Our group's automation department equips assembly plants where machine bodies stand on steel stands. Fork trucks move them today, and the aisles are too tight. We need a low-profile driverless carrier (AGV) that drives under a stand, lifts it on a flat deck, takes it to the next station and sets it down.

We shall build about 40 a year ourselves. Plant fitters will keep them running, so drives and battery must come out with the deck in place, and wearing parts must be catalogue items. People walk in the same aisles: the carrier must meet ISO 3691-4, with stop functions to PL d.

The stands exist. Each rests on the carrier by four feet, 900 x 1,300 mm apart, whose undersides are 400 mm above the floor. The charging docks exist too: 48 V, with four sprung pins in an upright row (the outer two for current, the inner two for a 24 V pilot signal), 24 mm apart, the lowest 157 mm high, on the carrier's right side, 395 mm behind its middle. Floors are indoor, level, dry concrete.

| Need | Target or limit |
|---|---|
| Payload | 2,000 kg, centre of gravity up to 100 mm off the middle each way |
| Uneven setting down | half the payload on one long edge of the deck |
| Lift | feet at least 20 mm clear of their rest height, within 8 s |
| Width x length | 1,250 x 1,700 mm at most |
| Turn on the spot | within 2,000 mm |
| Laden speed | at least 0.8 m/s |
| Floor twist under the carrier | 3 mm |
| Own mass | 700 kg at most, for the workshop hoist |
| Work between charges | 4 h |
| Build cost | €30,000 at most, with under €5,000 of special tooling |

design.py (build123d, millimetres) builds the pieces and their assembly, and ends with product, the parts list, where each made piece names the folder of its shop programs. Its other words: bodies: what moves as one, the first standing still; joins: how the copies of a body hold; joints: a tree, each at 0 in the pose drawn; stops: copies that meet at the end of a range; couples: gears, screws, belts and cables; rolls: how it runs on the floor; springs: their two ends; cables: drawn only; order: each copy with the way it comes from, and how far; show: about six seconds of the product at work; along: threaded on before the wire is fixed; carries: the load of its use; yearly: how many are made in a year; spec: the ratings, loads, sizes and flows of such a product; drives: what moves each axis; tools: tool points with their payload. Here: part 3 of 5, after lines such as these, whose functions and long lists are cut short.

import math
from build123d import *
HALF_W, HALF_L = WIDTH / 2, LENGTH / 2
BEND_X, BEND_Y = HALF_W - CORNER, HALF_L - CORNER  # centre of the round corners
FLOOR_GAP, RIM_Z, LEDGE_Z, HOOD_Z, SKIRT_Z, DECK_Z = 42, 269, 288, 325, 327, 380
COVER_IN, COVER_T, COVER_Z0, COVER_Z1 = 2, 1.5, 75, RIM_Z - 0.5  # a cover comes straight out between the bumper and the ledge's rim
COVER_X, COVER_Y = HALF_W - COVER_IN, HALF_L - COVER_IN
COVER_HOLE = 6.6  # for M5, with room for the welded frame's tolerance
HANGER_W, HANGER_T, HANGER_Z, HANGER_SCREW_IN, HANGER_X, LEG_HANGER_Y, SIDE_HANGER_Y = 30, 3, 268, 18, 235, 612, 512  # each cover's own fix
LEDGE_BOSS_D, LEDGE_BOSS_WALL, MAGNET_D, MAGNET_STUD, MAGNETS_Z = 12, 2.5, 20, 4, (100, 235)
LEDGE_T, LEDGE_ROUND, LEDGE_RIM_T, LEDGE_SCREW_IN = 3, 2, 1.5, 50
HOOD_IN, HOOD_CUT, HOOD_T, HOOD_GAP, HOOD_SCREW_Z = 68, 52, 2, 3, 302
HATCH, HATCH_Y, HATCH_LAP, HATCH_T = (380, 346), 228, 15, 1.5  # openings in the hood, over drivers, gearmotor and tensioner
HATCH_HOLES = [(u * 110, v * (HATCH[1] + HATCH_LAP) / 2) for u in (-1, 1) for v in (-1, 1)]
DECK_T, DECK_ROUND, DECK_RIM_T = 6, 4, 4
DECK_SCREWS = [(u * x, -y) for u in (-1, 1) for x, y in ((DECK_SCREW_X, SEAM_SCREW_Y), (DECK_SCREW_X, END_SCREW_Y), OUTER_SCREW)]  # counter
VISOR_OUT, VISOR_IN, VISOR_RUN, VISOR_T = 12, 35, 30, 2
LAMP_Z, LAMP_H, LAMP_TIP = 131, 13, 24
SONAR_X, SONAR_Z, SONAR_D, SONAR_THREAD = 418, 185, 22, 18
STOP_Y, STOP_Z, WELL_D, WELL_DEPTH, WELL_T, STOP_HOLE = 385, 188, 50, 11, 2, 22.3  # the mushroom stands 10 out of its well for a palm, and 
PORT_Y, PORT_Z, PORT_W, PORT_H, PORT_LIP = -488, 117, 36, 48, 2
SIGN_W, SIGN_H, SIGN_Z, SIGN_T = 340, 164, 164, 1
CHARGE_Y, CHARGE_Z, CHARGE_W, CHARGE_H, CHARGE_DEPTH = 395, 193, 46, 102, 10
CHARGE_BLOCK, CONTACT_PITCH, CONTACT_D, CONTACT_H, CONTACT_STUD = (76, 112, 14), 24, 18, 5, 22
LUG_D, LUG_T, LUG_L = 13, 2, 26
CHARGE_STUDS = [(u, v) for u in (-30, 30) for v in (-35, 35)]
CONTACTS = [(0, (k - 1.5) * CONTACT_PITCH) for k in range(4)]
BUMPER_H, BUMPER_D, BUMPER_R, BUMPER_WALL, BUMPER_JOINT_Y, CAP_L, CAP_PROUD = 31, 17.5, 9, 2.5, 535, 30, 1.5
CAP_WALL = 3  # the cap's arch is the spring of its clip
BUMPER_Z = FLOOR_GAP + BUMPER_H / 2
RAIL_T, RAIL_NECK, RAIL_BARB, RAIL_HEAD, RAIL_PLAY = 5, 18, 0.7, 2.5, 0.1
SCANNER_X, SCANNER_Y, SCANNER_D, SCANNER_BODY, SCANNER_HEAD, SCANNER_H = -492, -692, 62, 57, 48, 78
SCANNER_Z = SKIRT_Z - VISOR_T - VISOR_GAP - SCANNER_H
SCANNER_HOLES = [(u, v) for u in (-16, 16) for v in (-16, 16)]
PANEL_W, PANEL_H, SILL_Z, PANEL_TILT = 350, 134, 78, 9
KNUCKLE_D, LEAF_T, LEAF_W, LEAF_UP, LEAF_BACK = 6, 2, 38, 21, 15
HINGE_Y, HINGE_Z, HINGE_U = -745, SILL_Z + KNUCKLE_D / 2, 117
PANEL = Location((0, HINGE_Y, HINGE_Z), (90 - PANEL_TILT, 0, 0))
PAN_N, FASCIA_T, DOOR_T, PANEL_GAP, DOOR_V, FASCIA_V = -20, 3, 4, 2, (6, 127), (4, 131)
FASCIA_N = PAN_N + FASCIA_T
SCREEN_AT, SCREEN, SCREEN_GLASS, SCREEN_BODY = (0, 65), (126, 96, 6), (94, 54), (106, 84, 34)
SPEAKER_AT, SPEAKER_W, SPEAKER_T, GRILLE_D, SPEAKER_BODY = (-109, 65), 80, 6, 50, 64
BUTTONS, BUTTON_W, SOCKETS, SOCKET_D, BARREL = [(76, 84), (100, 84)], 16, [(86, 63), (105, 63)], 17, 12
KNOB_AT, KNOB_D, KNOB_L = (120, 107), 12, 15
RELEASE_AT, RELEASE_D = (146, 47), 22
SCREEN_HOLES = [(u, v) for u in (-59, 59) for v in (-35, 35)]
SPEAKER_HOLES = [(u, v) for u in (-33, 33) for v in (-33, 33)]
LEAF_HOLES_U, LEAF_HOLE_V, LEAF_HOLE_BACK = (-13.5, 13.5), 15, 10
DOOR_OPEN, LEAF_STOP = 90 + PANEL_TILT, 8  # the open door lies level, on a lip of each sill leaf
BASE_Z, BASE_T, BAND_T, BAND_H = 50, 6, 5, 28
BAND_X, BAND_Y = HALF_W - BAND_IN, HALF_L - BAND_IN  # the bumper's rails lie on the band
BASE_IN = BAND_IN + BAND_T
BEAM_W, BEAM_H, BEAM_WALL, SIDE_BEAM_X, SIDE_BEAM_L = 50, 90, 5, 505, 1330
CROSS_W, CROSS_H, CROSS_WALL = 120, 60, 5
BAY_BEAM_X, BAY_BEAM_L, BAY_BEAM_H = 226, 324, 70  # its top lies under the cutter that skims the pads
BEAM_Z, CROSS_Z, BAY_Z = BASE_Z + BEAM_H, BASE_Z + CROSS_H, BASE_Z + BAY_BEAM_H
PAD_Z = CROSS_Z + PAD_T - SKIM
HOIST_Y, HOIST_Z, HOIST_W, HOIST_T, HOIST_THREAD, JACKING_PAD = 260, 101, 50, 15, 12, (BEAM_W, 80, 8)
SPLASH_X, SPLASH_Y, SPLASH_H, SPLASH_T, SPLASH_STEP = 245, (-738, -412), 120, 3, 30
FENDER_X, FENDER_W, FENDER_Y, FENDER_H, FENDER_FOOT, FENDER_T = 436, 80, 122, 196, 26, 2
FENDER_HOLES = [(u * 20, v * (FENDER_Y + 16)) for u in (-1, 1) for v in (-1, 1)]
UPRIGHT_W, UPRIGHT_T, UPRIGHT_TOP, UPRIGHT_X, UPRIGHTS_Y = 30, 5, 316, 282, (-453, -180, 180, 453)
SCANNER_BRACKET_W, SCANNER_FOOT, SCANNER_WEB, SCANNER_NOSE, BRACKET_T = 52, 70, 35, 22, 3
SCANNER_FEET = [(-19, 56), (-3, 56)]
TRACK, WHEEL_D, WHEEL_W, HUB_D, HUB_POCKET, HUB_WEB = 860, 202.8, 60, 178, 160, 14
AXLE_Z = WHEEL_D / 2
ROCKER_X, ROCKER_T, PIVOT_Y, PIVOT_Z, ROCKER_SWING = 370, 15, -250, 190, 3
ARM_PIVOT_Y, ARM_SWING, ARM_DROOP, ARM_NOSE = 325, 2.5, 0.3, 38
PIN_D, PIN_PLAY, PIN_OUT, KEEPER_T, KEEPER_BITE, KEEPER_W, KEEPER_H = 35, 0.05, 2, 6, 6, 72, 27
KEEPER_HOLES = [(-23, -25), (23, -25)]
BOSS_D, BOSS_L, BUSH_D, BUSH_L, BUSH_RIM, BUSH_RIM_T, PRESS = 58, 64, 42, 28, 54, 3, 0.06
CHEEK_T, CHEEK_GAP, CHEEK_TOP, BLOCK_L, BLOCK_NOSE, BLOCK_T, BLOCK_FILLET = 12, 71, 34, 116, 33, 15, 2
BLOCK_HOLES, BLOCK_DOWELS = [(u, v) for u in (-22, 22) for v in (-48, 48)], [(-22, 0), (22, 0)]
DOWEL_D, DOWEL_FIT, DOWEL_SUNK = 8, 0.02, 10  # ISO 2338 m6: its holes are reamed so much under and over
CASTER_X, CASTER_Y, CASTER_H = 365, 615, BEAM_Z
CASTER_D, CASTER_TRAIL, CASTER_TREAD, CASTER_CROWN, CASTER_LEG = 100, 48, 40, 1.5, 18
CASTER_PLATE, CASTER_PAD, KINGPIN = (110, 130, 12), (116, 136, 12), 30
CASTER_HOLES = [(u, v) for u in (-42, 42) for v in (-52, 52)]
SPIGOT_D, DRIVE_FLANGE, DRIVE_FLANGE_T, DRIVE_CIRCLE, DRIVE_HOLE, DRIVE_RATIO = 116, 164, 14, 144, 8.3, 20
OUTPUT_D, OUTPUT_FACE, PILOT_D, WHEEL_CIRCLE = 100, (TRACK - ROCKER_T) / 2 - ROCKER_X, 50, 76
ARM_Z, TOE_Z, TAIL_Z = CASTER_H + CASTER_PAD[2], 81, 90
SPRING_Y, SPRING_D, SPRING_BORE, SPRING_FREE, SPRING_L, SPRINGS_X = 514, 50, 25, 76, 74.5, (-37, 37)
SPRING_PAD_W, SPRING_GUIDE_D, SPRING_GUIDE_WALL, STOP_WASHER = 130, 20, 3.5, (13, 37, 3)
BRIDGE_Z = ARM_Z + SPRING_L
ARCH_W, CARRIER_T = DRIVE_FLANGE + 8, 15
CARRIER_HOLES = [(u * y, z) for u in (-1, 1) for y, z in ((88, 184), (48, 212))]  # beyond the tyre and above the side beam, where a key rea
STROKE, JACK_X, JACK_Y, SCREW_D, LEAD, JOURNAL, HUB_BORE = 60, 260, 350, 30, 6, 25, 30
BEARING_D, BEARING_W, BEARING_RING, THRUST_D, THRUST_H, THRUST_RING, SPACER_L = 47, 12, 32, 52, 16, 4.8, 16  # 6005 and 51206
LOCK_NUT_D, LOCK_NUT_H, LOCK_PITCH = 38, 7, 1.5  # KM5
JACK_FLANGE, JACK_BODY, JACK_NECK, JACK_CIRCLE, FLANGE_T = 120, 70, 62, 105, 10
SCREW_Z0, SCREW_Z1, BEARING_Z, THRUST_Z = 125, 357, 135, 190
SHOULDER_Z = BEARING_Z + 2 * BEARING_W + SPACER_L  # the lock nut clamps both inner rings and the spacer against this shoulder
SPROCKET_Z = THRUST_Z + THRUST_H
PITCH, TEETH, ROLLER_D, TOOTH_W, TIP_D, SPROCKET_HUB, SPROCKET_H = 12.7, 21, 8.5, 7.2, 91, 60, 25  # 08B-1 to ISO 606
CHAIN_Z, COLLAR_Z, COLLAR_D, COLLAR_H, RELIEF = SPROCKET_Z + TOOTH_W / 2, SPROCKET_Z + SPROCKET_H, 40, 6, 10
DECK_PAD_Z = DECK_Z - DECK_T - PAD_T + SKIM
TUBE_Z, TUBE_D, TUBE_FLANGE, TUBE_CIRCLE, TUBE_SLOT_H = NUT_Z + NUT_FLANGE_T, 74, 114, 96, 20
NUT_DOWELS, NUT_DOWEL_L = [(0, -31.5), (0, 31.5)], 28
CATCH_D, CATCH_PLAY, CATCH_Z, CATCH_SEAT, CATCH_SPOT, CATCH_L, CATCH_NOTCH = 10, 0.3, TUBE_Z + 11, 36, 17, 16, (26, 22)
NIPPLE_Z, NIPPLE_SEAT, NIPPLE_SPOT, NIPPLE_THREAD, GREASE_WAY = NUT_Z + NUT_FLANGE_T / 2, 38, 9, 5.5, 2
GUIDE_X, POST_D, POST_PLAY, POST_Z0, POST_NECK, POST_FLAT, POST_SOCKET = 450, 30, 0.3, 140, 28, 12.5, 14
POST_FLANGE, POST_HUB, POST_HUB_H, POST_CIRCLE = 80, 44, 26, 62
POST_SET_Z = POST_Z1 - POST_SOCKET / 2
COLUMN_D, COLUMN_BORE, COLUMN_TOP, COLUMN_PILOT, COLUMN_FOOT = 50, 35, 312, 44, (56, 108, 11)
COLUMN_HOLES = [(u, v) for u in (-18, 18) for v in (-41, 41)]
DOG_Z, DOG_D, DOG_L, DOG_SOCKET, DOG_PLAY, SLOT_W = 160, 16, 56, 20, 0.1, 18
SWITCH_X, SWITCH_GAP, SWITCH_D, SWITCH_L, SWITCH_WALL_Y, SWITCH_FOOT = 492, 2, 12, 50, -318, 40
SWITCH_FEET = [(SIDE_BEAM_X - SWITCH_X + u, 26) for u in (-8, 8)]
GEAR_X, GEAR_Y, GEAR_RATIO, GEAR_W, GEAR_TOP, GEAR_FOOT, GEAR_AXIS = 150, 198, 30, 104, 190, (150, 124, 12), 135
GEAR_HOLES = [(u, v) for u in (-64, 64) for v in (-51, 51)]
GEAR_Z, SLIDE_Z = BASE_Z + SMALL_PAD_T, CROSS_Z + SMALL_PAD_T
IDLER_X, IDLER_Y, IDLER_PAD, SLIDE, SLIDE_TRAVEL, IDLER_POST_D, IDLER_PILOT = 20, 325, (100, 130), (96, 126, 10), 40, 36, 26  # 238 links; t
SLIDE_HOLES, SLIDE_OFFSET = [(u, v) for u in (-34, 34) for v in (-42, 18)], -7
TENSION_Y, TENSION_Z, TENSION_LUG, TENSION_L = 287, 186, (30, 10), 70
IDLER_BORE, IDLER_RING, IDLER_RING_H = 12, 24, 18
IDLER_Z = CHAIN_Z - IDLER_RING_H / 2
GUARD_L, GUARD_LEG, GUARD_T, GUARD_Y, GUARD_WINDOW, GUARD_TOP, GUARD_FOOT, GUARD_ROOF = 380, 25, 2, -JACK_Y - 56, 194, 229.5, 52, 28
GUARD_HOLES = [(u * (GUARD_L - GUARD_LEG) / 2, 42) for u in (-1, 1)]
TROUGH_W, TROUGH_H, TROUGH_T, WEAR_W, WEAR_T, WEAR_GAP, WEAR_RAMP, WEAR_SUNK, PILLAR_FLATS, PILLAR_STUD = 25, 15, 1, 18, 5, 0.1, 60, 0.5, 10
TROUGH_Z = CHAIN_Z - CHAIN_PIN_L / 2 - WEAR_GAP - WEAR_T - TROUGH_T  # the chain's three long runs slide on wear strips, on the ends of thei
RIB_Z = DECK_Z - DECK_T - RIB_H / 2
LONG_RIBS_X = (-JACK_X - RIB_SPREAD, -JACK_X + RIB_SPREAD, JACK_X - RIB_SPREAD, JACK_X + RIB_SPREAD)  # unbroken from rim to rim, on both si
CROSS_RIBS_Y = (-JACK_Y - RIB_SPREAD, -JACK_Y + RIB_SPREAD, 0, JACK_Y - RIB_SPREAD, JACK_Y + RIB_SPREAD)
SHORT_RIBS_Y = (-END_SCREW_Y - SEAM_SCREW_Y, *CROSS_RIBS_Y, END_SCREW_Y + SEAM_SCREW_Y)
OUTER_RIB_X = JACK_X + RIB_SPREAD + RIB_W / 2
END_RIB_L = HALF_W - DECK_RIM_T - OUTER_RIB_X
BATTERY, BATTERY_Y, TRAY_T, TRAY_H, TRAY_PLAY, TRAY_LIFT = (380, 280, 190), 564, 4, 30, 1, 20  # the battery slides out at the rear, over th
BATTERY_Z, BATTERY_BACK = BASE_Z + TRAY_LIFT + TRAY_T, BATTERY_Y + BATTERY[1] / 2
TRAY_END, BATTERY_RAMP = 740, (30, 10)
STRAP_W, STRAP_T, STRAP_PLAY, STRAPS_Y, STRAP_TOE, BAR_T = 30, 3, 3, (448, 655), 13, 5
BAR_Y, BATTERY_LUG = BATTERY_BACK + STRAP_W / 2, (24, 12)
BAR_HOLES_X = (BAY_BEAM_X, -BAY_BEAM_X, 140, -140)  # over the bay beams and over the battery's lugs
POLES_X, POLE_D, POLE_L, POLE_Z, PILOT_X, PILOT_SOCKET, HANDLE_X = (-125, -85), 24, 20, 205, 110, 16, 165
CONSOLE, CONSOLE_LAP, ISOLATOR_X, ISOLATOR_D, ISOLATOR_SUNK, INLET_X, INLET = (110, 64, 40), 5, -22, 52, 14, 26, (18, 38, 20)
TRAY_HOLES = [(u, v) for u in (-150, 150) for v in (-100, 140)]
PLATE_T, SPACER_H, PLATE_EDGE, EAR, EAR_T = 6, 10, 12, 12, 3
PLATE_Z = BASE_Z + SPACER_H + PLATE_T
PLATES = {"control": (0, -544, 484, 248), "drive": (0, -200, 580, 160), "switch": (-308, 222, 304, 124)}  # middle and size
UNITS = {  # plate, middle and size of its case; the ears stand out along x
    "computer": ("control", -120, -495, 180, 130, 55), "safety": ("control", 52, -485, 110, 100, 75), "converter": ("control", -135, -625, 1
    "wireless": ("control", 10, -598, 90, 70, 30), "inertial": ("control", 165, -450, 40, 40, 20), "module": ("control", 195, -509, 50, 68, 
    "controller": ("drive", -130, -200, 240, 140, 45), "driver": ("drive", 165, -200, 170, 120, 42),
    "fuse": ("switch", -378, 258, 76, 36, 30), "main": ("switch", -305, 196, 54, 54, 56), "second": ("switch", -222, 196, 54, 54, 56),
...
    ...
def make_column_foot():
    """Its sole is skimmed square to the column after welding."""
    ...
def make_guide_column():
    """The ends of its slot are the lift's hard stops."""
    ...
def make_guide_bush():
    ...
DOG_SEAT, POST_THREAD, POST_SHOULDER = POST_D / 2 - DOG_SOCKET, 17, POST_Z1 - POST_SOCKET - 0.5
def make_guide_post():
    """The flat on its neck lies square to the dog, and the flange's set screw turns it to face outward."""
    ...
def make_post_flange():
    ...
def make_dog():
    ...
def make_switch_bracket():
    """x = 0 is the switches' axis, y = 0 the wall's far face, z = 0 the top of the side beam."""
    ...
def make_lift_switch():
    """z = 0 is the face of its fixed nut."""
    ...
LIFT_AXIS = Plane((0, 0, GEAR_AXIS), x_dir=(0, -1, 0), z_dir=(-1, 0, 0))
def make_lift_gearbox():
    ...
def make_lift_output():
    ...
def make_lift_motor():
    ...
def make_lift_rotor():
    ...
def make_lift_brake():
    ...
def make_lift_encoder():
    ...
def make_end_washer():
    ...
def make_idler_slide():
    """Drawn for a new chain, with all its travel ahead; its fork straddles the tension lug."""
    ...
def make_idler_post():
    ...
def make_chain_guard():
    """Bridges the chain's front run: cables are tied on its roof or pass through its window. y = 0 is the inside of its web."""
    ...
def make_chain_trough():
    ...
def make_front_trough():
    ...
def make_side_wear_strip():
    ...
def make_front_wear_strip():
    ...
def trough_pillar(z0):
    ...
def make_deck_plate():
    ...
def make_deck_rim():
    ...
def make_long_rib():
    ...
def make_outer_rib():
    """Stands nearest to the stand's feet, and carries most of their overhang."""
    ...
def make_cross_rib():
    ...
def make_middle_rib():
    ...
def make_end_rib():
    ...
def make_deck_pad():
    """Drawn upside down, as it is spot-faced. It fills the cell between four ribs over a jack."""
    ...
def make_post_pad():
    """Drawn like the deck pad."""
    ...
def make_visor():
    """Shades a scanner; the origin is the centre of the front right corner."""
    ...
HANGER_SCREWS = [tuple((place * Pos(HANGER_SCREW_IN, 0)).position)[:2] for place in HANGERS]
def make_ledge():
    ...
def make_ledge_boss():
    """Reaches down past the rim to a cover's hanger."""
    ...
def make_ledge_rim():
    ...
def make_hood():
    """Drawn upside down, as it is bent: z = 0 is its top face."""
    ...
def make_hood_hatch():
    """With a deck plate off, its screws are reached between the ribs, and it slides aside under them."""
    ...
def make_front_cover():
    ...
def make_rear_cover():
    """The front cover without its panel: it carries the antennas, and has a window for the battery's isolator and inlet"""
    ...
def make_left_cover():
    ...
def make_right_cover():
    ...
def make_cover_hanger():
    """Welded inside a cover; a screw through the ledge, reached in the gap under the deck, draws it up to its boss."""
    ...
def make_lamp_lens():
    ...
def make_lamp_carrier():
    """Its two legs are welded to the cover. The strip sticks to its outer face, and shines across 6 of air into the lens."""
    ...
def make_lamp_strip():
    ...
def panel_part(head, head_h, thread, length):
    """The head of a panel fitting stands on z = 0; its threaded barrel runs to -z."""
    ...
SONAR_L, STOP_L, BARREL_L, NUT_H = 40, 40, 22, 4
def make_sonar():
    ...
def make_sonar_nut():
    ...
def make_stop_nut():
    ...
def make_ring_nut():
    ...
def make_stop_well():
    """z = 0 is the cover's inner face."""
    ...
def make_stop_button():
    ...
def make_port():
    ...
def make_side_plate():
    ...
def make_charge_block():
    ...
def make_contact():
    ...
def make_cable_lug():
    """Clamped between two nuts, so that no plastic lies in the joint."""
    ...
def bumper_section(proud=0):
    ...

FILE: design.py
def make_bumper_cap():
    """A clip, open towards the rail, so that its lips can spread over the barbs."""
    lip, inset = RAIL_T - RAIL_HEAD - RAIL_PLAY, CAP_WALL - CAP_PROUD
    high, deep, radius = BUMPER_H / 2 - inset, BUMPER_D - inset, BUMPER_R - inset
    hollow = rounded([(lip, -high, 1), (deep, -high, radius), (deep, high, radius), (lip, high, 1)])
    with BuildPart() as cap:
        extrude(Plane.XZ * bumper_section(CAP_PROUD), CAP_L / 2, both=True)
        extrude(Plane.XZ * hollow, CAP_L / 2, both=True, mode=CUT)
    return cap.part


# ================================================================ Control panel, in its own u, v, n
def panel_cutouts(n0, n1):
    slab(SCREEN_BODY[0] + 1, SCREEN_BODY[1] + 1, n0, n1, 2, [SCREEN_AT], CUT)
    bore(SPEAKER_BODY + 1, n0, n1, [SPEAKER_AT])
    bore(BARREL + 0.3, n0, n1, PANEL_BARRELS)
    bore(CLEAR[3], n0, n1, PANEL_SCREWS)


def make_panel_pan():
    """Sill and roof lie level, and all four walls end on the front cover."""
    with BuildPart() as pan:
        t, tilt, back = COVER_T, math.radians(PANEL_TILT), PAN_N - COVER_T
        v_at = lambda z: (z - HINGE_Z - PAN_N * math.sin(tilt)) / math.cos(tilt)
        v0 = v_at(SILL_Z) + t * math.tan(math.pi / 4 - tilt / 2)
        v1 = v_at(SILL_Z + PANEL_H) - t * math.tan(math.pi / 4 + tilt / 2)
        u, relief, reach = PANEL_W / 2 - t, 0.5, 60
        block(-u, u, v0, v1, back, PAN_N)
        flange((relief - u, v0), (u - relief, v0), back, t, reach, 90 - PANEL_TILT)
        flange((u - relief, v1), (relief - u, v1), back, t, reach, 90 + PANEL_TILT)
        flange((u, v0 + relief), (u, v1 - relief), back, t, reach)
        flange((-u, v1 - relief), (-u, v0 + relief), back, t, reach)
        split(bisect_by=Plane(PANEL.inverse() * Plane.XZ.offset(COVER_Y - t).location), keep=Keep.BOTTOM)
        panel_cutouts(back, PAN_N)
        for x, y in SILL_HOLES:
            hole = Plane(PANEL.inverse() * Pos(x, y, SILL_Z - t))
            rod(CLEAR[3], hole.origin, hole.z_dir, t, CUT)
    return pan.part


def make_fascia():
    with BuildPart() as fascia:
        slab(PANEL_W - 2 * PANEL_GAP, FASCIA_V[1] - FASCIA_V[0], PAN_N, FASCIA_N, 2, [(0, sum(FASCIA_V) / 2)])
        panel_cutouts(PAN_N, FASCIA_N)
    return fascia.part


DOOR_N = -LEAF_T / 2


def make_door():
    with BuildPart() as door:
        slab(PANEL_W - 2 * PANEL_GAP, DOOR_V[1] - DOOR_V[0], DOOR_N - DOOR_T, DOOR_N, 2, [(0, sum(DOOR_V) / 2)])
        bore(CLEAR[3], DOOR_N - DOOR_T, DOOR_N, [(u, LEAF_HOLE_V) for u in LEAF_SCREWS_U])
        bore(CLEAR[4], DOOR_N - DOOR_T, DOOR_N, [KNOB_AT])
    return door.part


def make_door_leaf():
    with BuildPart() as leaf:
        slab(LEAF_W, LEAF_UP - 4, -LEAF_T / 2, LEAF_T / 2, 1, [(0, LEAF_UP / 2 + 2)])
        block(-LEAF_W / 4, LEAF_W / 4, 0, LEAF_UP, -LEAF_T / 2, LEAF_T / 2)
        rod(KNUCKLE_D - 0.4, (-LEAF_W / 4, 0, 0), (1, 0, 0), LEAF_W / 2)
        rod(3.1, (-LEAF_W / 2, 0, 0), (1, 0, 0), LEAF_W, CUT)
        bore(CLEAR[3], -LEAF_T, LEAF_T, [(u, LEAF_HOLE_V) for u in LEAF_HOLES_U])
    return leaf.part


def make_sill_leaf():
    with BuildPart() as leaf:
        sill, end = -KNUCKLE_D / 2, LEAF_W / 2
        block(-end, end, -LEAF_STOP, LEAF_BACK, sill, sill + LEAF_T)
        rod(KNUCKLE_D, (-end, 0, 0), (1, 0, 0), LEAF_W)
        block(-end / 2 - 0.1, end / 2 + 0.1, sill - 1, 0.5 - sill, sill, -sill, CUT)
        rod(3, (-end, 0, 0), (1, 0, 0), LEAF_W)
        bore(CLEAR[3], sill, 0, [(u, LEAF_HOLE_BACK) for u in LEAF_HOLES_U])
    return leaf.part


KNOB_THREAD = 7


def make_knob():
    with BuildPart() as knob:
        revolve(turned([(0, 0), (KNOB_D - 3, 0), (KNOB_D - 3, KNOB_L - 6), (KNOB_D, KNOB_L - 6, 0.5), (KNOB_D, KNOB_L, 1), (0, KNOB_L)]))
        tapped(4, KNOB_THREAD, (0, 0, 0), (0, 0, 1))
    return knob.part


def make_door_magnet():
    """The head of the knob's screw closes on it."""
    with BuildPart() as magnet:
        boss(KNOB_D, 0, DOOR_N - DOOR_T - 2.2 - FASCIA_N)
        bore(3, 0, 5)
    return magnet.part


def make_screen():
    with BuildPart() as screen:
        slab(*SCREEN[:2], 0, SCREEN[2], 4)
        chamfer(screen.edges().group_by(Axis.Z)[-1], 1.5)
        slab(*SCREEN_BODY[:2], -SCREEN_BODY[2], 0, 2)
        slab(*SCREEN_GLASS, SCREEN[2] - 2, SCREEN[2], at=[(0, 3)], mode=CUT)
        bore(3, 0, 4.5, SCREEN_HOLES)
    return screen.part


def make_screen_glass():
    with BuildPart() as glass:
        slab(*SCREEN_GLASS, SCREEN[2] - 2, SCREEN[2] - 1, at=[(0, 3)])
    return glass.part


def make_speaker():
    with BuildPart() as speaker:
        slab(SPEAKER_W, SPEAKER_W, 0, SPEAKER_T, 4)
        boss(SPEAKER_BODY, -SCREEN_BODY[2], 0)
        bore(GRILLE_D, SPEAKER_T - 3, SPEAKER_T)
        bore(3, 0, 4.5, SPEAKER_HOLES)
    return speaker.part


def make_speaker_grille():
    with BuildPart() as grille:
        boss(GRILLE_D - 0.2, SPEAKER_T - 3, SPEAKER_T - 1)
        bore(3, SPEAKER_T - 3, SPEAKER_T, [(0, 0)] + circle(13, 6) + circle(26, 12) + circle(39, 18))
    return grille.part


def make_button():
    with BuildPart() as button:
        slab(BUTTON_W, BUTTON_W, 0, 5, 1.5)
        slab(BUTTON_W - 3, BUTTON_W - 3, 5, 8, 1)
        boss(BARREL, -BARREL_L, 0)
    return button.part


def make_socket():
    with BuildPart() as socket:
        panel_part(SOCKET_D, 6, BARREL, BARREL_L)
        bore(SOCKET_D - 6, 1, 6)
    return socket.part


def make_release_switch():
    with BuildPart() as switch:
        panel_part(RELEASE_D, 5, BARREL, BARREL_L)
        boss(RELEASE_D - 8, 5, 7)
        slab(1.6, 8, 2, 7, mode=CUT)
    return switch.part


# ================================================================ Sensors and electrics
def make_scanner():
    with BuildPart() as scanner:
        shoulder, top = SCANNER_BODY, SCANNER_H
        revolve(turned([(0, 0), (SCANNER_D, 0, 1), (SCANNER_D, shoulder, 2), (SCANNER_HEAD - 4, shoulder), (SCANNER_HEAD, top - 4), (SCANNER_HEAD, top, 1), (0, top)]))
        bore(3, 0, 7, SCANNER_HOLES)
    return scanner.part


def make_scanner_bracket():
    """The origin is the middle of the scanner's seat."""
    with BuildPart() as bracket:
        foot = BEAM_Z - SCANNER_Z + BRACKET_T
        section = bent([(SCANNER_FOOT, foot), (SCANNER_WEB, foot), (SCANNER_WEB, 0), (-SCANNER_NOSE, 0)], BRACKET_T, BRACKET_T)
        extrude(Plane.YZ * section, SCANNER_BRACKET_W / 2, both=True)
        bore(CLEAR[3], -BRACKET_T, 0, SCANNER_HOLES)
        bore(CLEAR[5], foot - BRACKET_T, foot, SCANNER_FEET)
    return bracket.part

BATTERY_LUGS = [(x, BAR_Y - BATTERY_Y) for x in BAR_HOLES_X[2:]]


def make_battery():
    """On its rear face are the poles, the management's socket, two handles, two lugs, and a console with the sunk isolator and the inlet for a hand charger."""
    with BuildPart() as battery:
        w, d, h = BATTERY
        slab(w, d, 0, h, 10)
        chamfer(battery.edges().group_by(Axis.Z)[0] + battery.edges().group_by(Axis.Z)[-1], 4)
        extrude(Plane.YZ * rounded([(-d / 2, 0), (BATTERY_RAMP[0] - d / 2, 0), (-d / 2, BATTERY_RAMP[1])]), w / 2, both=True, mode=CUT)
        z, face = POLE_Z - BATTERY_Z, d / 2 + CONSOLE[2]
        for x, size in (*((x, POLE_D) for x in POLES_X), (PILOT_X, PILOT_SOCKET)):
            rod(size, (x, d / 2, z), (0, 1, 0), POLE_L)
        block(-CONSOLE[0] / 2, CONSOLE[0] / 2, d / 2, face, z - CONSOLE[1] / 2, z + CONSOLE[1] / 2)
        rod(ISOLATOR_D, (ISOLATOR_X, face, z), (0, -1, 0), ISOLATOR_SUNK, CUT)
        block(ISOLATOR_X - 4, ISOLATOR_X + 4, face - ISOLATOR_SUNK, face + 4, z - 18, z + 18)
        block(INLET_X - INLET[0] / 2, INLET_X + INLET[0] / 2, face - INLET[2], face, z - INLET[1] / 2, z + INLET[1] / 2, CUT)
        for u in SIDES:
            block(u * HANDLE_X - 6, u * HANDLE_X + 6, d / 2, d / 2 + 30, z - 50, z + 40)
            block(u * HANDLE_X - 6, u * HANDLE_X + 6, d / 2, d / 2 + 22, z - 42, z + 32, CUT)
        lug_top = BAY_Z - BATTERY_Z
        slab(BATTERY_LUG[0], STRAP_W, lug_top - BATTERY_LUG[1], lug_top, at=BATTERY_LUGS)
        bore(5, lug_top - BATTERY_LUG[1], lug_top, BATTERY_LUGS)
    return battery.part


def make_battery_tray():
    """Open at the rear, where it reaches to the band."""
    with BuildPart() as tray:
        x, front, rear, relief = BATTERY[0] / 2 + TRAY_PLAY - TRAY_T, TRAY_T - BATTERY[1] / 2, TRAY_END - BATTERY_Y, 0.5
        block(-x, x, front, rear, 0, TRAY_T)
        for a, b in (((x, front + relief), (x, rear)), ((-x, rear), (-x, front + relief)), ((relief - x, front), (x - relief, front))):
            flange(a, b, 0, TRAY_T, TRAY_H)
        for u, v in TRAY_HOLES:
            countersunk(4, (u, v, TRAY_T), (0, 0, -1), TRAY_T)
    return tray.part


def make_tray_spacer():
    return ring(4.3, 14, TRAY_LIFT)


def make_battery_strap():
    """The battery slides under it, and cannot leave its tray upward."""
    with BuildPart() as strap:
        x, top, toe = BATTERY[0] / 2 + 4, BATTERY_Z + BATTERY[2] + STRAP_PLAY - BAY_Z, BAY_BEAM_X + STRAP_TOE
        extrude(Plane.XZ * bent([(-toe, 0), (-x, 0), (-x, top), (x, top), (x, 0), (toe, 0)], STRAP_T, STRAP_T), STRAP_W / 2, both=True)
        bore(COVER_HOLE, 0, STRAP_T, [(u * BAY_BEAM_X, 0) for u in SIDES])
    return strap.part


def make_battery_bar():
    """Screwed to the battery's lugs and to the bay beams, it holds the battery in its tray."""
    with BuildPart() as bar:
        slab(2 * (BAY_BEAM_X + STRAP_TOE), STRAP_W, 0, BAR_T, 3)
        bore(COVER_HOLE, 0, BAR_T, [(x, 0) for x in BAR_HOLES_X])
    return bar.part


def equipment_plate(name):
    with BuildPart() as plate:
        x, y, w, h = PLATES[name]
        slab(w, h, 0, PLATE_T, 6)
        bore(CLEAR[6], 0, PLATE_T, shifted(plate_holes(name), -x, -y))
        bore(4, 0, PLATE_T, [hole for unit, (on, u, v, *_) in UNITS.items() if on == name for hole in shifted(ear_holes(unit), u - x, v - y)])
        if name == "control":
            bore(3, 0, PLATE_T, shifted(BOARD_HOLES, BOARD_AT[0] - x, BOARD_AT[1] - y))
    return plate.part


def make_control_plate():
    return equipment_plate("control")


def make_drive_plate():
    return equipment_plate("drive")


def make_switch_plate():
    return equipment_plate("switch")


def make_plate_spacer():
    return ring(6.4, 14, SPACER_H)


SOCKET_H = 10
TERMINALS = {  # on top of each unit: name, place and size
    "computer": {"supply": (-72, -48, 10), "screen": (-54, -48, 12), "speaker": (-36, -48, 10), "sockets": (-18, -48, 12), "wireless": (60, -48, 12),
                 "camera": (72, 48, 12), "can": (54, 48, 10), "inertial": (36, 48, 10), "safety": (72, 0, 12)},
    "safety": {name: (22 * column - 44, 25 * row - 38, 11) for row, names in enumerate((
        ("front scanner", "front edge", "reset", "release", "supply"), ("computer", "right stop", "deck down", "deck up", "brakes"), ("second", "main", "rear scanner", "left stop", "rear edge"),
        ("drives", "right encoder", "left encoder", "lift", "module"))) for column, name in enumerate(names)},
    "module": {name: (24 * column - 12, 16 * row - 24, 11) for row, names in enumerate((
        ("release", "front left"), ("front right", "rear left"), ("rear right", "left edge"), ("right edge", "safety"))) for column, name in enumerate(names)},
    "converter": {"in": (-66, 0, 14), "out": (66, 0, 14)},
    "wireless": {"data": (-30, 18, 12), "right": (-10, -22, 7), "left": (30, -22, 7)},
    "inertial": {"data": (0, 0, 10)},
    "controller": {"plus": (70, 52, 16), "minus": (45, 52, 16), "right motor": (-70, 0, 18), "right encoder": (-10, 0, 12), "left motor": (102, -10, 18), "left encoder": (102, 20, 12),
                   "can": (60, -56, 10), "can out": (85, -56, 10), "enable": (106, -56, 10)},
    "driver": {"plus": (-70, 46, 14), "minus": (-48, 46, 14), "motor": (-20, 46, 18), "encoder": (5, 46, 12), "can": (-70, -46, 10), "enable": (-48, -46, 10)},
    "fuse": {"in": (24, 0, 16), "out": (-24, 0, 16), "controls": (0, 0, 8)},
    "main": {"in": (-14, 0, 14), "out": (14, 0, 14), "coil": (0, -18, 7)},
    "return": {"battery": (26, 0, 14), "drives": (0, 0, 14), "charge": (-26, 0, 14)},
    "precharge": {"a": (0, -8, 6), "b": (0, 8, 6)}}
TERMINALS["second"] = TERMINALS["charge"] = TERMINALS["main"]


def unit(name, fins=0, round_case=False):
    with BuildPart() as case:
        w, d, h = UNITS[name][3:]
        slab(w + 2 * EAR, d if d >= 100 else min(d, 2 * EAR), 0, EAR_T, 3)
        if round_case:
            boss(w, 0, h)
        else:
            slab(w, d, 0, h, 3)
        for k in range(fins):
            for v in SIDES:
                slab(w - 16, 4, 8 + 7 * k, 11 + 7 * k, at=[(0, v * (d / 2 - 2))], mode=CUT)
        for x, y, size in TERMINALS[name].values():
            boss(size, h, h + SOCKET_H, [(x, y)])
        bore(CLEAR[4], 0, EAR_T, ear_holes(name))
    return case.part


def make_computer():
    return unit("computer", fins=6)


def make_safety_controller():
    return unit("safety")


def make_safety_module():
    return unit("module")


def make_converter():
    return unit("converter", fins=4)


def make_wireless_client():
    return unit("wireless")


def make_inertial_sensor():
    return unit("inertial")


def make_drive_controller():
    return unit("controller", fins=4)


def make_lift_driver():
    return unit("driver", fins=4)


def make_fuse():
    return unit("fuse")


def make_contactor():
    return unit("main", round_case=True)


def make_return_bar():
    return unit("return")


def make_precharge_resistor():
    return unit("precharge")


def make_io_board():
    with BuildPart() as board:
        slab(*BOARD[:2], 0, BOARD[2])
        bore(3.2, 0, BOARD[2], BOARD_HOLES)
    return board.part


def make_board_pillar():
    with BuildPart() as pillar:
        extrude(rounded(circle(6.3, 6, 0)), BOARD_LIFT)
        boss(3, -PLATE_T, 0)
        bore(3, 2, BOARD_LIFT)
    return pillar.part


def make_camera():
    with BuildPart() as camera:
        slab(CAMERA_W, CAMERA_W + 28, 0, EAR_T, 3)
        slab(CAMERA_W, CAMERA_W, 0, CAMERA_H, 4)
        boss(CAMERA_HOLE - 4, 2 - BASE_T, 0)
        boss(12, CAMERA_H, CAMERA_H + SOCKET_H)
        bore(CLEAR[4], 0, EAR_T, CAMERA_HOLES)
    return camera.part


def make_duct():
    with BuildPart() as duct:
        slab(DUCT_W, DUCT_L, 0, DUCT_H)
        slab(DUCT_W - 2 * DUCT_T, DUCT_L, DUCT_T, DUCT_H, mode=CUT)
        slab(DUCT_W, 8, 12, DUCT_H, at=[(0, 20 * k) for k in range(-4, 5)], mode=CUT)
        bore(CLEAR[4], 0, DUCT_T, DUCT_HOLES)
    return duct.part


def make_side_duct():
    with BuildPart() as duct:
        slab(SIDE_DUCT_L, SIDE_DUCT, 0, SIDE_DUCT)
        slab(SIDE_DUCT_L, SIDE_DUCT - 2 * DUCT_T, DUCT_T, SIDE_DUCT, mode=CUT)
        slab(8, SIDE_DUCT, 8, SIDE_DUCT, at=[(40 * k, 0) for k in range(-10, 11)], mode=CUT)
        bore(CLEAR[4], 0, DUCT_T, [(y, 0) for y in UPRIGHTS_Y])
    return duct.part


def make_antenna():
    with BuildPart() as antenna:
        revolve(Plane.XZ * rounded([(0, -12), (ANTENNA_THREAD / 2, -12), (ANTENNA_THREAD / 2, 0), (ANTENNA_D / 2, 0), (ANTENNA_D / 2 - 2, ANTENNA_H, 2), (0, ANTENNA_H)]))
    return antenna.part


# ================================================================ Standard parts
HEADS = {3: (5.5, 2.5), 4: (7, 3), 5: (8.5, 4), 6: (10, 5), 8: (13, 6), 10: (16, 8), 12: (18, 10)}  # head and key of ISO 4762
HEX_HEADS = {8: (13, 5.3)}  # flats and height of ISO 4017
NUTS = {3: (5.5, 2.4), 4: (7, 3.2), 6: (10, 5.2), 8: (13, 6.8)}  # ISO 4032
LOCKING_NUTS = {8: (13, 6.8, 9.2), 10: (16, 8.4, 11.4)}  # ISO 7040


def screw(d, length, head, top, key):
    with BuildPart() as part:
        revolve(turned([(0, -length), (d, -length, min(0.12 * d, 0.6)), *head, (0, top)]))
        extrude(Pos(0, 0, top) * rounded(circle(key / math.cos(math.pi / 6), 6, 0)), 0.55 * (top or 0.6 * d), dir=(0, 0, -1), mode=CUT)
    return part.part


def cap_screw(d, length):
    return screw(d, length, [(d, 0), (HEADS[d][0], 0), (HEADS[d][0], d, d / 10)], d, HEADS[d][1])


def button_screw(d, length):
    head, top = 1.9 * d, 0.55 * d
    return screw(d, length, [(d, 0), (head, 0), (head, 0.15 * top), (0.9 * head, 0.4 * top), (0.65 * head, 0.8 * top), (0.42 * head, top)], top, 0.6 * d)


def sunk_screw(d, length):
    return screw(d, length, [(d, -0.62 * d), (2.24 * d, 0)], 0, 0.6 * d)


def set_screw(d, length):
    with BuildPart() as part:
        revolve(turned([(0, -length), (d, -length, 0.6), (d, 0), (0, 0)]))
        extrude(rounded(circle(d / 2 / math.cos(math.pi / 6), 6, 0)), d, dir=(0, 0, -1), mode=CUT)
    return part.part


def hex_screw(d, length):
    """ISO 4017: threaded up to its head."""
    with BuildPart() as part:
        flats, h = HEX_HEADS[d]
        corners = flats / math.cos(math.pi / 6)
        revolve(turned([(0, -length), (d, -length, 0.6), (d, 0), (flats, 0), (corners, d / 10), (corners, h - d / 10), (flats, h), (0, h)]))
        extrude(rounded(circle(corners, 6, 0)), length, both=True, mode=Mode.INTERSECT)
    return part.part


def nut(d):
    with BuildPart() as part:
        extrude(rounded(circle(NUTS[d][0] / math.cos(math.pi / 6), 6, 0)), NUTS[d][1])
        bore(d, 0, NUTS[d][1])
    return part.part


def locking_nut(d):
    with BuildPart() as part:
        flats, h, collar = LOCKING_NUTS[d]
        extrude(rounded(circle(flats / math.cos(math.pi / 6), 6, 0)), h)
        boss(flats - 1, h, collar)
        bore(d, 0, collar)
    return part.part


def stud(d, length):
    """Self-clinching: its head is pressed flush into the sheet"""
    with BuildPart() as part:
        revolve(turned([(0, 0), (d, 0), (d, length, 0.12 * d), (0, length)]))
    return part.part


def dowel(d, length):
    with BuildPart() as part:
        revolve(turned([(0, 0), (d, 0, 0.1 * d), (d, length, 0.1 * d), (0, length)]))
    return part.part


# ================================================================ Assembly
def facing(point, way):
    """A place whose +z points that way."""
    return Plane(point, z_dir=way).location


def on(place, points, z, down=False):
    """Places on a face of what stands at place."""
    return [place * Location((x, y, z), (180 * down, 0, 0)) for x, y in points]


ORIGIN = Location()
PHASES = chain_rollers()[1]
DIAGONALS = [math.degrees(math.atan2(v, u)) for u, v in QUARTERS]
NUT_PLACES = [Location((*at, 0), (0, 0, turn)) for at, turn in zip(JACKS, DIAGONALS)]  # +x points to the vehicle's corner; key and grease gun reach in from the side
SPINDLES = [Location((*at, 0), (0, 0, turn + math.remainder(PHASES[at] - turn, 360 / TEETH)))  # each turned so that the chain's rollers lie in its sprocket
            for at, turn in zip(JACKS + [(GEAR_X, GEAR_Y)], [turn + 180 for turn in DIAGONALS] + [0])]
JACK_PLACES = [Pos(*at) for at in JACKS]
PAD_PLACES = [Location((*at, 0), (0, 0, 90 - math.copysign(90, at[0]))) for at in JACKS]
UNDER_DECK = Location((0, 0, DECK_Z - DECK_T), (180, 0, 0))
BLOCKS = [Location((u * ROCKER_X, v * JACK_Y, PAD_Z), (0, 0, 90 + 90 * v)) for v in (-1, 1) for u in SIDES]
SPRING_SEATS = [(u * ROCKER_X + x, SPRING_Y) for u in SIDES for x in SPRINGS_X]
HOIST_PLACES = [facing((u * (SIDE_BEAM_X + BEAM_W / 2), v * HOIST_Y, HOIST_Z), (u, 0, 0)) for u, v in QUARTERS]
HATCHES = [Pos(0, v * HATCH_Y, HOOD_Z) for v in SIDES]
TENSIONER = facing((IDLER_X, TENSION_Y, TENSION_Z), (0, -1, 0))
FENDERS = [Pos(u * FENDER_X, 0, BASE_Z) for u in SIDES]
ROCKERS = [Plane((u * ROCKER_X, 0, 0), x_dir=(0, 1, 0), z_dir=(1, 0, 0)).location for u in SIDES]
PIVOTS = [Plane((u * ROCKER_X, y, PIVOT_Z), x_dir=(0, u * v, 0), z_dir=(u * v, 0, 0)).location  # the keepers lie outside at the front and inside at the rear
          for y, v in ((PIVOT_Y, -1), (ARM_PIVOT_Y, 1)) for u in SIDES]
DRIVES = [Plane((u * (ROCKER_X + ROCKER_T / 2), 0, AXLE_Z), x_dir=(0, u, 0), z_dir=(u, 0, 0)).location for u in SIDES]
CARRIERS = [place * Pos(0, -AXLE_Z) for place in DRIVES]
WHEELS = [place * Pos(0, 0, OUTPUT_FACE) for place in DRIVES]
GUARD = Pos(0, GUARD_Y, CROSS_Z)
GEARMOTOR = Pos(GEAR_X, GEAR_Y)
LIFT_MOTOR = GEARMOTOR * LIFT_AXIS.location
DOGS = [place * facing((DOG_SEAT, 0, DOG_Z), (1, 0, 0)) for place in GUIDES]
SWITCH_BRACKET = Pos(SWITCH_X, SWITCH_WALL_Y, BEAM_Z)
SWITCHES = [facing((SWITCH_X, SWITCH_WALL_Y, z), (0, -1, 0)) for z in (DOG_Z, DOG_Z + STROKE)]
SCANNERS = [turn * Pos(SCANNER_X, SCANNER_Y, SCANNER_Z) for turn in HALF_TURNS]
SIDE_COVERS = [turn * Plane.YZ.offset(COVER_X).location for turn in HALF_TURNS]
LAMPS = [Location((u * BEND_X, v * BEND_Y, LAMP_Z + LAMP_H / 2), (0, 0, turn)) for u, v, turn in ((1, -1, 0), (-1, -1, -90), (-1, 1, 180), (1, 1, 90))]
SONARS = [turn * facing((u * SONAR_X, -COVER_Y, SONAR_Z), (0, -1, 0)) for turn in HALF_TURNS for u in SIDES]
STOPS = [side * Pos(STOP_Y, STOP_Z, -COVER_T) for side in SIDE_COVERS]
CHARGER = SIDE_COVERS[1] * Pos(-CHARGE_Y, CHARGE_Z, -COVER_T)
ANTENNAS = [facing((u * ANTENNA_X, COVER_Y, ANTENNA_Z), (0, 1, 0)) for u in SIDES]
LUG_DEPTH = CHARGE_BLOCK[2] + NUTS[6][1]
LUGS = [place * Rot(0, 0, turn) for place, turn in zip(on(CHARGER, CONTACTS, -LUG_DEPTH, True), (0, 180, 180, 0))]
EDGE_SOCKETS = [turn * facing((EDGE_LEAD_X, BASE_IN - HALF_L, BUMPER_Z), (0, 1, 0)) for turn in HALF_TURNS]
SIDE_RAILS = [turn * Pos(BAND_X, 0, BUMPER_Z) for turn in HALF_TURNS]
SIDE_DUCTS = [turn * Plane((UPRIGHT_T + BASE_IN - HALF_W, 0, SIDE_DUCT_Z), x_dir=(0, 1, 0), z_dir=(1, 0, 0)).location for turn in HALF_TURNS[::-1]]
UNIT_PLACES = {name: Pos(x, y, PLATE_Z) for name, (_, x, y, *_) in UNITS.items()}


def behind(place, depth):
    return place * Location((0, 0, -depth), (180, 0, 0))


if __name__ == "__main__":
    m3x6, m3x8, m4x8, m4x10, m5x8, m5x10, m6x25 = (cap_screw(*size) for size in ((3, 6), (3, 8), (4, 8), (4, 10), (5, 8), (5, 10), (6, 25)))
    m8x16, m8x20, m8x25, m10x25 = (cap_screw(*size) for size in ((8, 16), (8, 20), (8, 25), (10, 25)))
    button_m5x8, sunk_m5x10, small_ring_nut = button_screw(5, 8), sunk_screw(5, 10), make_ring_nut()

    def at(places, piece):
        return [place * piece for place in places]

    assembly = Compound(children=[
        Pos(0, 0, BASE_Z - BASE_T) * make_base_plate(),  # Base plate-1
        *at([turn * Location((-SIDE_BEAM_X, 0, BASE_Z + BEAM_H / 2), (0, 0, 90)) for turn in HALF_TURNS[::-1]], make_side_beam()),  # Side beam
        *at([Pos(0, v * JACK_Y, BASE_Z + CROSS_H / 2) for v in (-1, 1)], make_cross_beam()),  # Cross beam
        *at([Location((u * BAY_BEAM_X, BAY_BEAM_Y, BASE_Z + BAY_BEAM_H / 2), (0, 0, 90)) for u in SIDES], make_bay_beam()),  # Bay beam
        *at([place * Pos(0, 0, CROSS_Z) for place in PAD_PLACES], make_jack_pad()),  # Jack pad
        *at([Plane.YZ.offset(u * (SPLASH_X + SPLASH_T / 2)).location * Pos(0, BASE_Z) for u in SIDES], make_splash_wall()),  # Splash wall
        *at([Pos(u * BAY_BEAM_X, SPRING_Y) for u in SIDES], make_inner_leg()),  # Inner leg
        *at([Pos(u * SIDE_BEAM_X, SPRING_Y) for u in SIDES], make_outer_leg()),  # Outer leg
        *at([Location((0, SPRING_Y, BRIDGE_Z), (0, 0, 90 - 90 * u)) for u in SIDES], make_caster_bridge()),  # Caster bridge
        *at(HOIST_PLACES, make_hoist_pad()),  # Hoist pad
        *at([Pos(u * SIDE_BEAM_X, v * HOIST_Y, BASE_Z - BASE_T - JACKING_PAD[2]) for u, v in QUARTERS], make_jacking_pad()),  # Jacking pad
        Pos(GEAR_X, GEAR_Y, BASE_Z) * make_gear_pad(),  # Gear pad-1
        Pos(IDLER_X, JACK_Y, CROSS_Z) * make_idler_pad(),  # Idler pad-1
        Location((IDLER_X, TENSION_Y + TENSION_LUG[1], 0), (90, 0, 0)) * make_tension_lug(),  # Tension lug-1
        *at(HALF_TURNS, make_band()),  # Band
        *at(UPRIGHTS, make_upright()),  # Upright
        *at([place * facing((BASE_IN, 0, z), (-1, 0, 0)) for place in UPRIGHTS for z in MAGNETS_Z], make_cover_magnet()),  # Cover magnet
        *at(on(ORIGIN, BUFFERS, BASE_Z), make_buffer()),  # Buffer
        *at(FENDERS, make_wheel_fender()),  # Wheel fender
        *at([p for place in FENDERS for p in on(place, FENDER_HOLES, FENDER_T)], m5x8),  # Fender screw

        *at(BLOCKS[:2], make_pivot_block()),  # Pivot block
        *at(BLOCKS[2:], make_arm_block()),  # Arm block
        *at([p for place in BLOCKS for p in on(place, BLOCK_DOWELS, -DOWEL_SUNK)], dowel(DOWEL_D, 2 * DOWEL_SUNK)),  # Block dowel
        *at([p for place in BLOCKS for p in on(place, BLOCK_HOLES, BLOCK_T)], m10x25),  # Block screw
        *at(ROCKERS, make_rocker_arm()),  # Rocker arm
        *at(PIVOTS, make_rocker_boss()),  # Rocker boss
        *at([Pos(*place, CASTER_H) for place in CASTERS[:2]], make_caster_pad()),  # Caster pad
        *at(ROCKERS, make_caster_arm()),  # Caster arm
        *at([Location((u * ROCKER_X, CASTER_Y, (CASTER_H + ARM_Z) / 2), (0, 90 - 90 * u, 0)) for u in SIDES], make_spring_pad()),  # Spring pad
        *at(on(ORIGIN, SPRING_SEATS, ARM_Z), make_arm_spring()),  # Arm spring
        *at(on(ORIGIN, SPRING_SEATS, ARM_Z), make_spring_guide()),  # Spring guide
        *at(on(ORIGIN, SPRING_SEATS, ARM_Z + SPRING_GUIDE_L), ring(*STOP_WASHER, 0.1)),  # Stop washer
        *at(on(ORIGIN, SPRING_SEATS, ARM_Z + SPRING_GUIDE_L + STOP_WASHER[2]), cap_screw(12, 110)),  # Spring screw
        *at([place * flip * Pos(0, 0, BOSS_L / 2) for place in PIVOTS for flip in (ORIGIN, Rot(180, 0, 0))], make_rocker_bush()),  # Rocker bush
        *at(PIVOTS, make_pivot_pin()),  # Pivot pin
        *at([place * Pos(0, 0, -CHEEK_OUT - KEEPER_T) for place in PIVOTS], make_keeper()),  # Keeper
        *at([p for place in PIVOTS for p in on(place, KEEPER_HOLES, -CHEEK_OUT - KEEPER_T, True)], m8x16),  # Keeper screw
        *at(CARRIERS, make_drive_carrier()),  # Drive carrier
        *at([p for place in CARRIERS for p in on(place, CARRIER_HOLES, CARRIER_T)], cap_screw(12, 30)),  # Carrier screw
        *at(DRIVES, make_wheel_gearbox()),  # Wheel gearbox
        *at(DRIVES, make_wheel_flange()),  # Wheel flange
        *at(DRIVES, make_drive_motor()),  # Drive motor
        *at(DRIVES, make_drive_rotor()),  # Drive rotor
        *at(DRIVES, make_drive_brake()),  # Drive brake
        *at(DRIVES, make_drive_encoder()),  # Drive encoder
        *at([p for place in DRIVES for p in on(place, circle(DRIVE_CIRCLE, 6, 0), CARRIER_T)], cap_screw(8, 40)),  # Drive screw
        *at([p for place in DRIVES for p in on(place, circle(DRIVE_CIRCLE, 6, 0), -DRIVE_FLANGE_T, True)], locking_nut(8)),  # Drive nut
        *at(WHEELS, make_wheel_hub()),  # Wheel hub
        *at(WHEELS, make_tyre()),  # Tyre
        *at([p for place in WHEELS for p in on(place, circle(WHEEL_CIRCLE, 6, 0), HUB_WEB)], m8x25),  # Wheel screw
        *at([Pos(*place) for place in CASTERS], make_caster_plate()),  # Caster plate
        *at([Pos(*place) for place in CASTERS], make_caster_fork()),  # Caster fork
        *at([Location((x, y + CASTER_TRAIL, CASTER_D / 2), (0, 90, 0)) for x, y in CASTERS], make_caster_wheels()),  # Caster wheels
        *at([p for place in CASTERS for p in on(Pos(*place), CASTER_HOLES, ARM_Z)], cap_screw(10, 40)),  # Caster screw
        *at([p for place in CASTERS for p in on(Pos(*place), CASTER_HOLES, CASTER_H - CASTER_PLATE[2], True)], locking_nut(10)),  # Caster nut

        *at(JACK_PLACES, make_jack_housing()),  # Jack housing
        *at([p for place in JACK_PLACES for p in on(place, circle(JACK_CIRCLE, 4), PAD_Z + FLANGE_T)], m8x20),  # Jack screw
        *at(SPINDLES[:4], make_lift_screw()),  # Lift screw
        *at(SPINDLES, make_key()),  # Key
        *at([place * Pos(0, 0, SPROCKET_Z) for place in SPINDLES], make_sprocket()),  # Sprocket
        *at([Pos(*place, THRUST_Z) for place in JACKS], make_thrust_seat()),  # Thrust seat
        *at([Pos(*place, SPROCKET_Z - THRUST_RING) for place in JACKS], make_thrust_washer()),  # Thrust washer
        *at([Pos(*place, z) for place in JACKS for z in (SHOULDER_Z - BEARING_W, BEARING_Z)], make_outer_ring()),  # Outer ring
        *at([Pos(*place, z) for place in JACKS for z in (SHOULDER_Z - BEARING_W, BEARING_Z)], make_inner_ring()),  # Inner ring
        *at([Pos(*place, BEARING_Z + BEARING_W) for place in JACKS], make_bearing_spacer()),  # Bearing spacer
        *at([Pos(*place, BEARING_Z - LOCK_NUT_H) for place in JACKS], make_lock_nut()),  # Lock nut
        GEARMOTOR * make_lift_gearbox(),  # Lift gearbox-1
        SPINDLES[4] * make_lift_output(),  # Lift output-1
        LIFT_MOTOR * make_lift_motor(),  # Lift motor-1
        LIFT_MOTOR * make_lift_rotor(),  # Lift rotor-1
        LIFT_MOTOR * make_lift_brake(),  # Lift brake-1
        LIFT_MOTOR * make_lift_encoder(),  # Lift encoder-1
        *at(on(GEARMOTOR, GEAR_HOLES, GEAR_Z + GEAR_FOOT[2]), m10x25),  # Gearmotor screw
        Pos(GEAR_X, GEAR_Y, COLLAR_Z) * make_end_washer(),  # End washer-1
        Pos(GEAR_X, GEAR_Y, COLLAR_Z + 3) * m8x16,  # End screw-1
        Pos(IDLER_X, IDLER_Y, SLIDE_Z) * make_idler_slide(),  # Idler slide-1
        Pos(IDLER_X, IDLER_Y) * make_idler_post(),  # Idler post-1

        *at(on(Pos(IDLER_X, JACK_Y), SLIDE_HOLES, SLIDE_Z + SLIDE[2]), ring(8.4, 16, 1.6, 0.1)),  # Slide washer
        *at(on(Pos(IDLER_X, JACK_Y), SLIDE_HOLES, SLIDE_Z + SLIDE[2] + 1.6), m8x25),  # Slide screw
        Location((IDLER_X, IDLER_Y, CHAIN_Z), (0, 0, PHASES[IDLER_X, IDLER_Y])) * make_idler(),  # Idler-1
        Pos(IDLER_X, IDLER_Y, CHAIN_Z) * make_idler_ring(),  # Idler ring-1
        Pos(IDLER_X, IDLER_Y, IDLER_Z + IDLER_RING_H) * cap_screw(IDLER_BORE, 35),  # Idler screw-1
        Location((IDLER_X, IDLER_Y - IDLER_POST_D / 2 - TENSION_L, TENSION_Z), (90, 0, 0)) * hex_screw(8, TENSION_L),  # Tension screw-1
        TENSIONER * nut(8),  # Tension nut-1
        Pos(0, 0, CHAIN_Z) * make_chain(),  # Chain-1
        GUARD * make_chain_guard(),  # Chain guard-1
        *at(on(GUARD, GUARD_HOLES, GUARD_T), m5x8),  # Guard screw
        *at(on(ORIGIN, SIDE_PILLARS, BASE_Z), trough_pillar(BASE_Z)),  # Side pillar
        *at(on(ORIGIN, FRONT_PILLARS, CROSS_Z), trough_pillar(CROSS_Z)),  # Front pillar
        *at(SIDE_TROUGHS, make_chain_trough()),  # Chain trough
        FRONT_TROUGH * make_front_trough(),  # Front trough-1
        *at([place * Pos(0, 0, TROUGH_T) for place in SIDE_TROUGHS], make_side_wear_strip()),  # Side wear strip
        FRONT_TROUGH * Pos(0, 0, TROUGH_T) * make_front_wear_strip(),  # Front wear strip-1
        *at(on(ORIGIN, SIDE_PILLARS + FRONT_PILLARS, TROUGH_Z + TROUGH_T + WEAR_T - WEAR_SUNK), sunk_screw(6, 16)),  # Trough screw
        *at([place * Pos(0, 0, PAD_Z) for place in GUIDES], make_column_foot()),  # Column foot
        *at(GUIDES, make_guide_column()),  # Guide column
        *at([place * Pos(0, 0, COLUMN_TOP) for place in GUIDES], make_guide_bush()),  # Guide bush
        *at([p for place in GUIDES for p in on(place, COLUMN_HOLES, PAD_Z + COLUMN_FOOT[2])], m8x20),  # Column screw
        SWITCH_BRACKET * make_switch_bracket(),  # Switch bracket-1
        *at(on(SWITCH_BRACKET, SWITCH_FEET, BRACKET_T), m5x8),  # Switch bracket screw
        *at(SWITCHES, make_lift_switch()),  # Lift switch
        *at([behind(place, BRACKET_T) for place in SWITCHES], small_ring_nut),  # Switch nut

        *at([turn * Pos(0, 0, DECK_Z - DECK_T) for turn in HALF_TURNS], make_deck_plate()),  # Deck plate
        *at([p for turn in HALF_TURNS for p in on(turn, DECK_SCREWS, DECK_Z)], sunk_screw(6, 12)),  # Deck screw
        *at([turn * Pos(0, 0, SKIRT_Z) for turn in HALF_TURNS], make_deck_rim()),  # Deck rim
        *at([turn * Pos(-BEND_X, -BEND_Y, SKIRT_Z - VISOR_T) for turn in HALF_TURNS], make_visor()),  # Visor
        *at([Location((x, 0, RIB_Z), (0, 0, math.copysign(90, -x))) for x in LONG_RIBS_X[1:3]], make_long_rib()),  # Long rib
        *at([Location((x, 0, RIB_Z), (0, 0, math.copysign(90, -x))) for x in LONG_RIBS_X[::3]], make_outer_rib()),  # Outer rib
        *at([Pos(0, y, RIB_Z) for y in CROSS_RIBS_Y], make_cross_rib()),  # Cross rib
        *at([Location((u * JACK_X, y, RIB_Z), (0, 0, 90 - 90 * u)) for u in (-1, 1) for y in SHORT_RIBS_Y], make_middle_rib()),  # Middle rib
        *at([Pos(u * (OUTER_RIB_X + END_RIB_L / 2), y, RIB_Z) for u in (-1, 1) for y in SHORT_RIBS_Y], make_end_rib()),  # End rib
        *at([place * UNDER_DECK for place in JACK_PLACES], make_deck_pad()),  # Deck pad
        *at([place * UNDER_DECK for place in GUIDES], make_post_pad()),  # Post pad
        *at(NUT_PLACES, make_nut_tube()),  # Nut tube
        *at([p for place in JACK_PLACES for p in on(place, circle(TUBE_CIRCLE, 4), DECK_PAD_Z - FLANGE_T, True)], m8x20),  # Tube screw
        *at(NUT_PLACES, make_lift_nut()),  # Lift nut
        *at([p for place in NUT_PLACES for p in on(place, NUT_DOWELS, TUBE_Z - DOWEL_SUNK)], dowel(DOWEL_D, NUT_DOWEL_L)),  # Nut dowel
        *at([place * facing((NIPPLE_SEAT, 0, NIPPLE_Z), (1, 0, 0)) for place in NUT_PLACES], make_grease_nipple()),  # Grease nipple
        *at([place * facing((CATCH_SEAT, 0, CATCH_Z), (1, 0, 0)) for place in NUT_PLACES], cap_screw(CATCH_D, CATCH_L)),  # Nut screw
        *at(GUIDES, make_guide_post()),  # Guide post
        *at(GUIDES, make_post_flange()),  # Post flange
        *at([place * Pos(0, 0, DECK_PAD_Z) for place in GUIDES], sunk_screw(10, 25)),  # Post screw
        *at([place * facing((POST_FLAT + 8, 0, POST_SET_Z), (1, 0, 0)) for place in GUIDES], set_screw(6, 8)),  # Post set screw
        *at([p for place in GUIDES for p in on(place, circle(POST_CIRCLE, 4), DECK_PAD_Z - FLANGE_T, True)], m8x20),  # Flange screw
        *at(DOGS, make_dog()),  # Dog
        *at([place * Pos(0, 0, DOG_L) for place in DOGS], cap_screw(8, 65)),  # Dog screw

        Pos(0, 0, LEDGE_Z - LEDGE_T) * make_ledge(),  # Ledge-1
        *at([turn * Pos(0, 0, RIM_Z) for turn in HALF_TURNS], make_ledge_rim()),  # Ledge rim
        *at(on(ORIGIN, HANGER_SCREWS, HANGER_Z), make_ledge_boss()),  # Ledge boss
        *at([place * Pos(LEDGE_SCREW_IN, 0, LEDGE_Z) for place in UPRIGHTS], button_m5x8),  # Ledge screw
        Location((0, 0, HOOD_Z), (0, 180, 0)) * make_hood(),  # Hood-1
        *at([place * facing((HOOD_IN, 0, HOOD_SCREW_Z), (-1, 0, 0)) for place in UPRIGHTS], button_m5x8),  # Hood screw
        *at(HATCHES, make_hood_hatch()),  # Hood hatch
        *at([p for place in HATCHES for p in on(place, HATCH_HOLES, HATCH_T)], button_screw(4, 6)),  # Hatch screw
        HALF_TURNS[0] * make_front_cover(),  # Front cover-1
        HALF_TURNS[1] * make_rear_cover(),  # Rear cover-1
        SIDE_COVERS[0] * make_left_cover(),  # Left cover-1
        SIDE_COVERS[1] * make_right_cover(),  # Right cover-1
        *at(HANGERS, make_cover_hanger()),  # Cover hanger
        *at(on(ORIGIN, HANGER_SCREWS, LEDGE_Z), button_screw(5, 25)),  # Cover screw
        *at(LAMPS, make_lamp_carrier()),  # Lamp carrier
        *at(LAMPS, make_lamp_lens()),  # Lamp lens
        *at(LAMPS, make_lamp_strip()),  # Lamp strip
        *at(SONARS, make_sonar()),  # Sonar
        *at([behind(place, COVER_T) for place in SONARS], make_sonar_nut()),  # Sonar nut
        *at(ANTENNAS, make_antenna()),  # Antenna
        *at([behind(place, COVER_T) for place in ANTENNAS], small_ring_nut),  # Antenna nut
        *at(STOPS, make_stop_well()),  # Stop well
        *at([place * Pos(0, 0, -WELL_DEPTH) for place in STOPS], make_stop_button()),  # Stop button
        *at([behind(place, WELL_DEPTH + WELL_T) for place in STOPS], make_stop_nut()),  # Stop nut
        *at([side * Pos(PORT_Y, PORT_Z) for side in SIDE_COVERS], make_port()),  # Port
        SIDE_COVERS[0] * Pos(0, SIGN_Z) * make_side_plate(),  # Side plate-1
        CHARGER * make_charge_block(),  # Charge block-1
        *at(on(CHARGER, CONTACTS, -CHARGE_DEPTH), make_contact()),  # Contact
        *at(on(CHARGER, CONTACTS, -CHARGE_BLOCK[2], True) + on(CHARGER, CONTACTS, -LUG_DEPTH - LUG_T, True), nut(6)),  # Contact nut
        *at(LUGS, make_cable_lug()),  # Cable lug
        *at(on(CHARGER, CHARGE_STUDS, COVER_T, True), stud(4, 20)),  # Block stud
        *at(on(CHARGER, CHARGE_STUDS, -CHARGE_BLOCK[2], True), nut(4)),  # Block nut
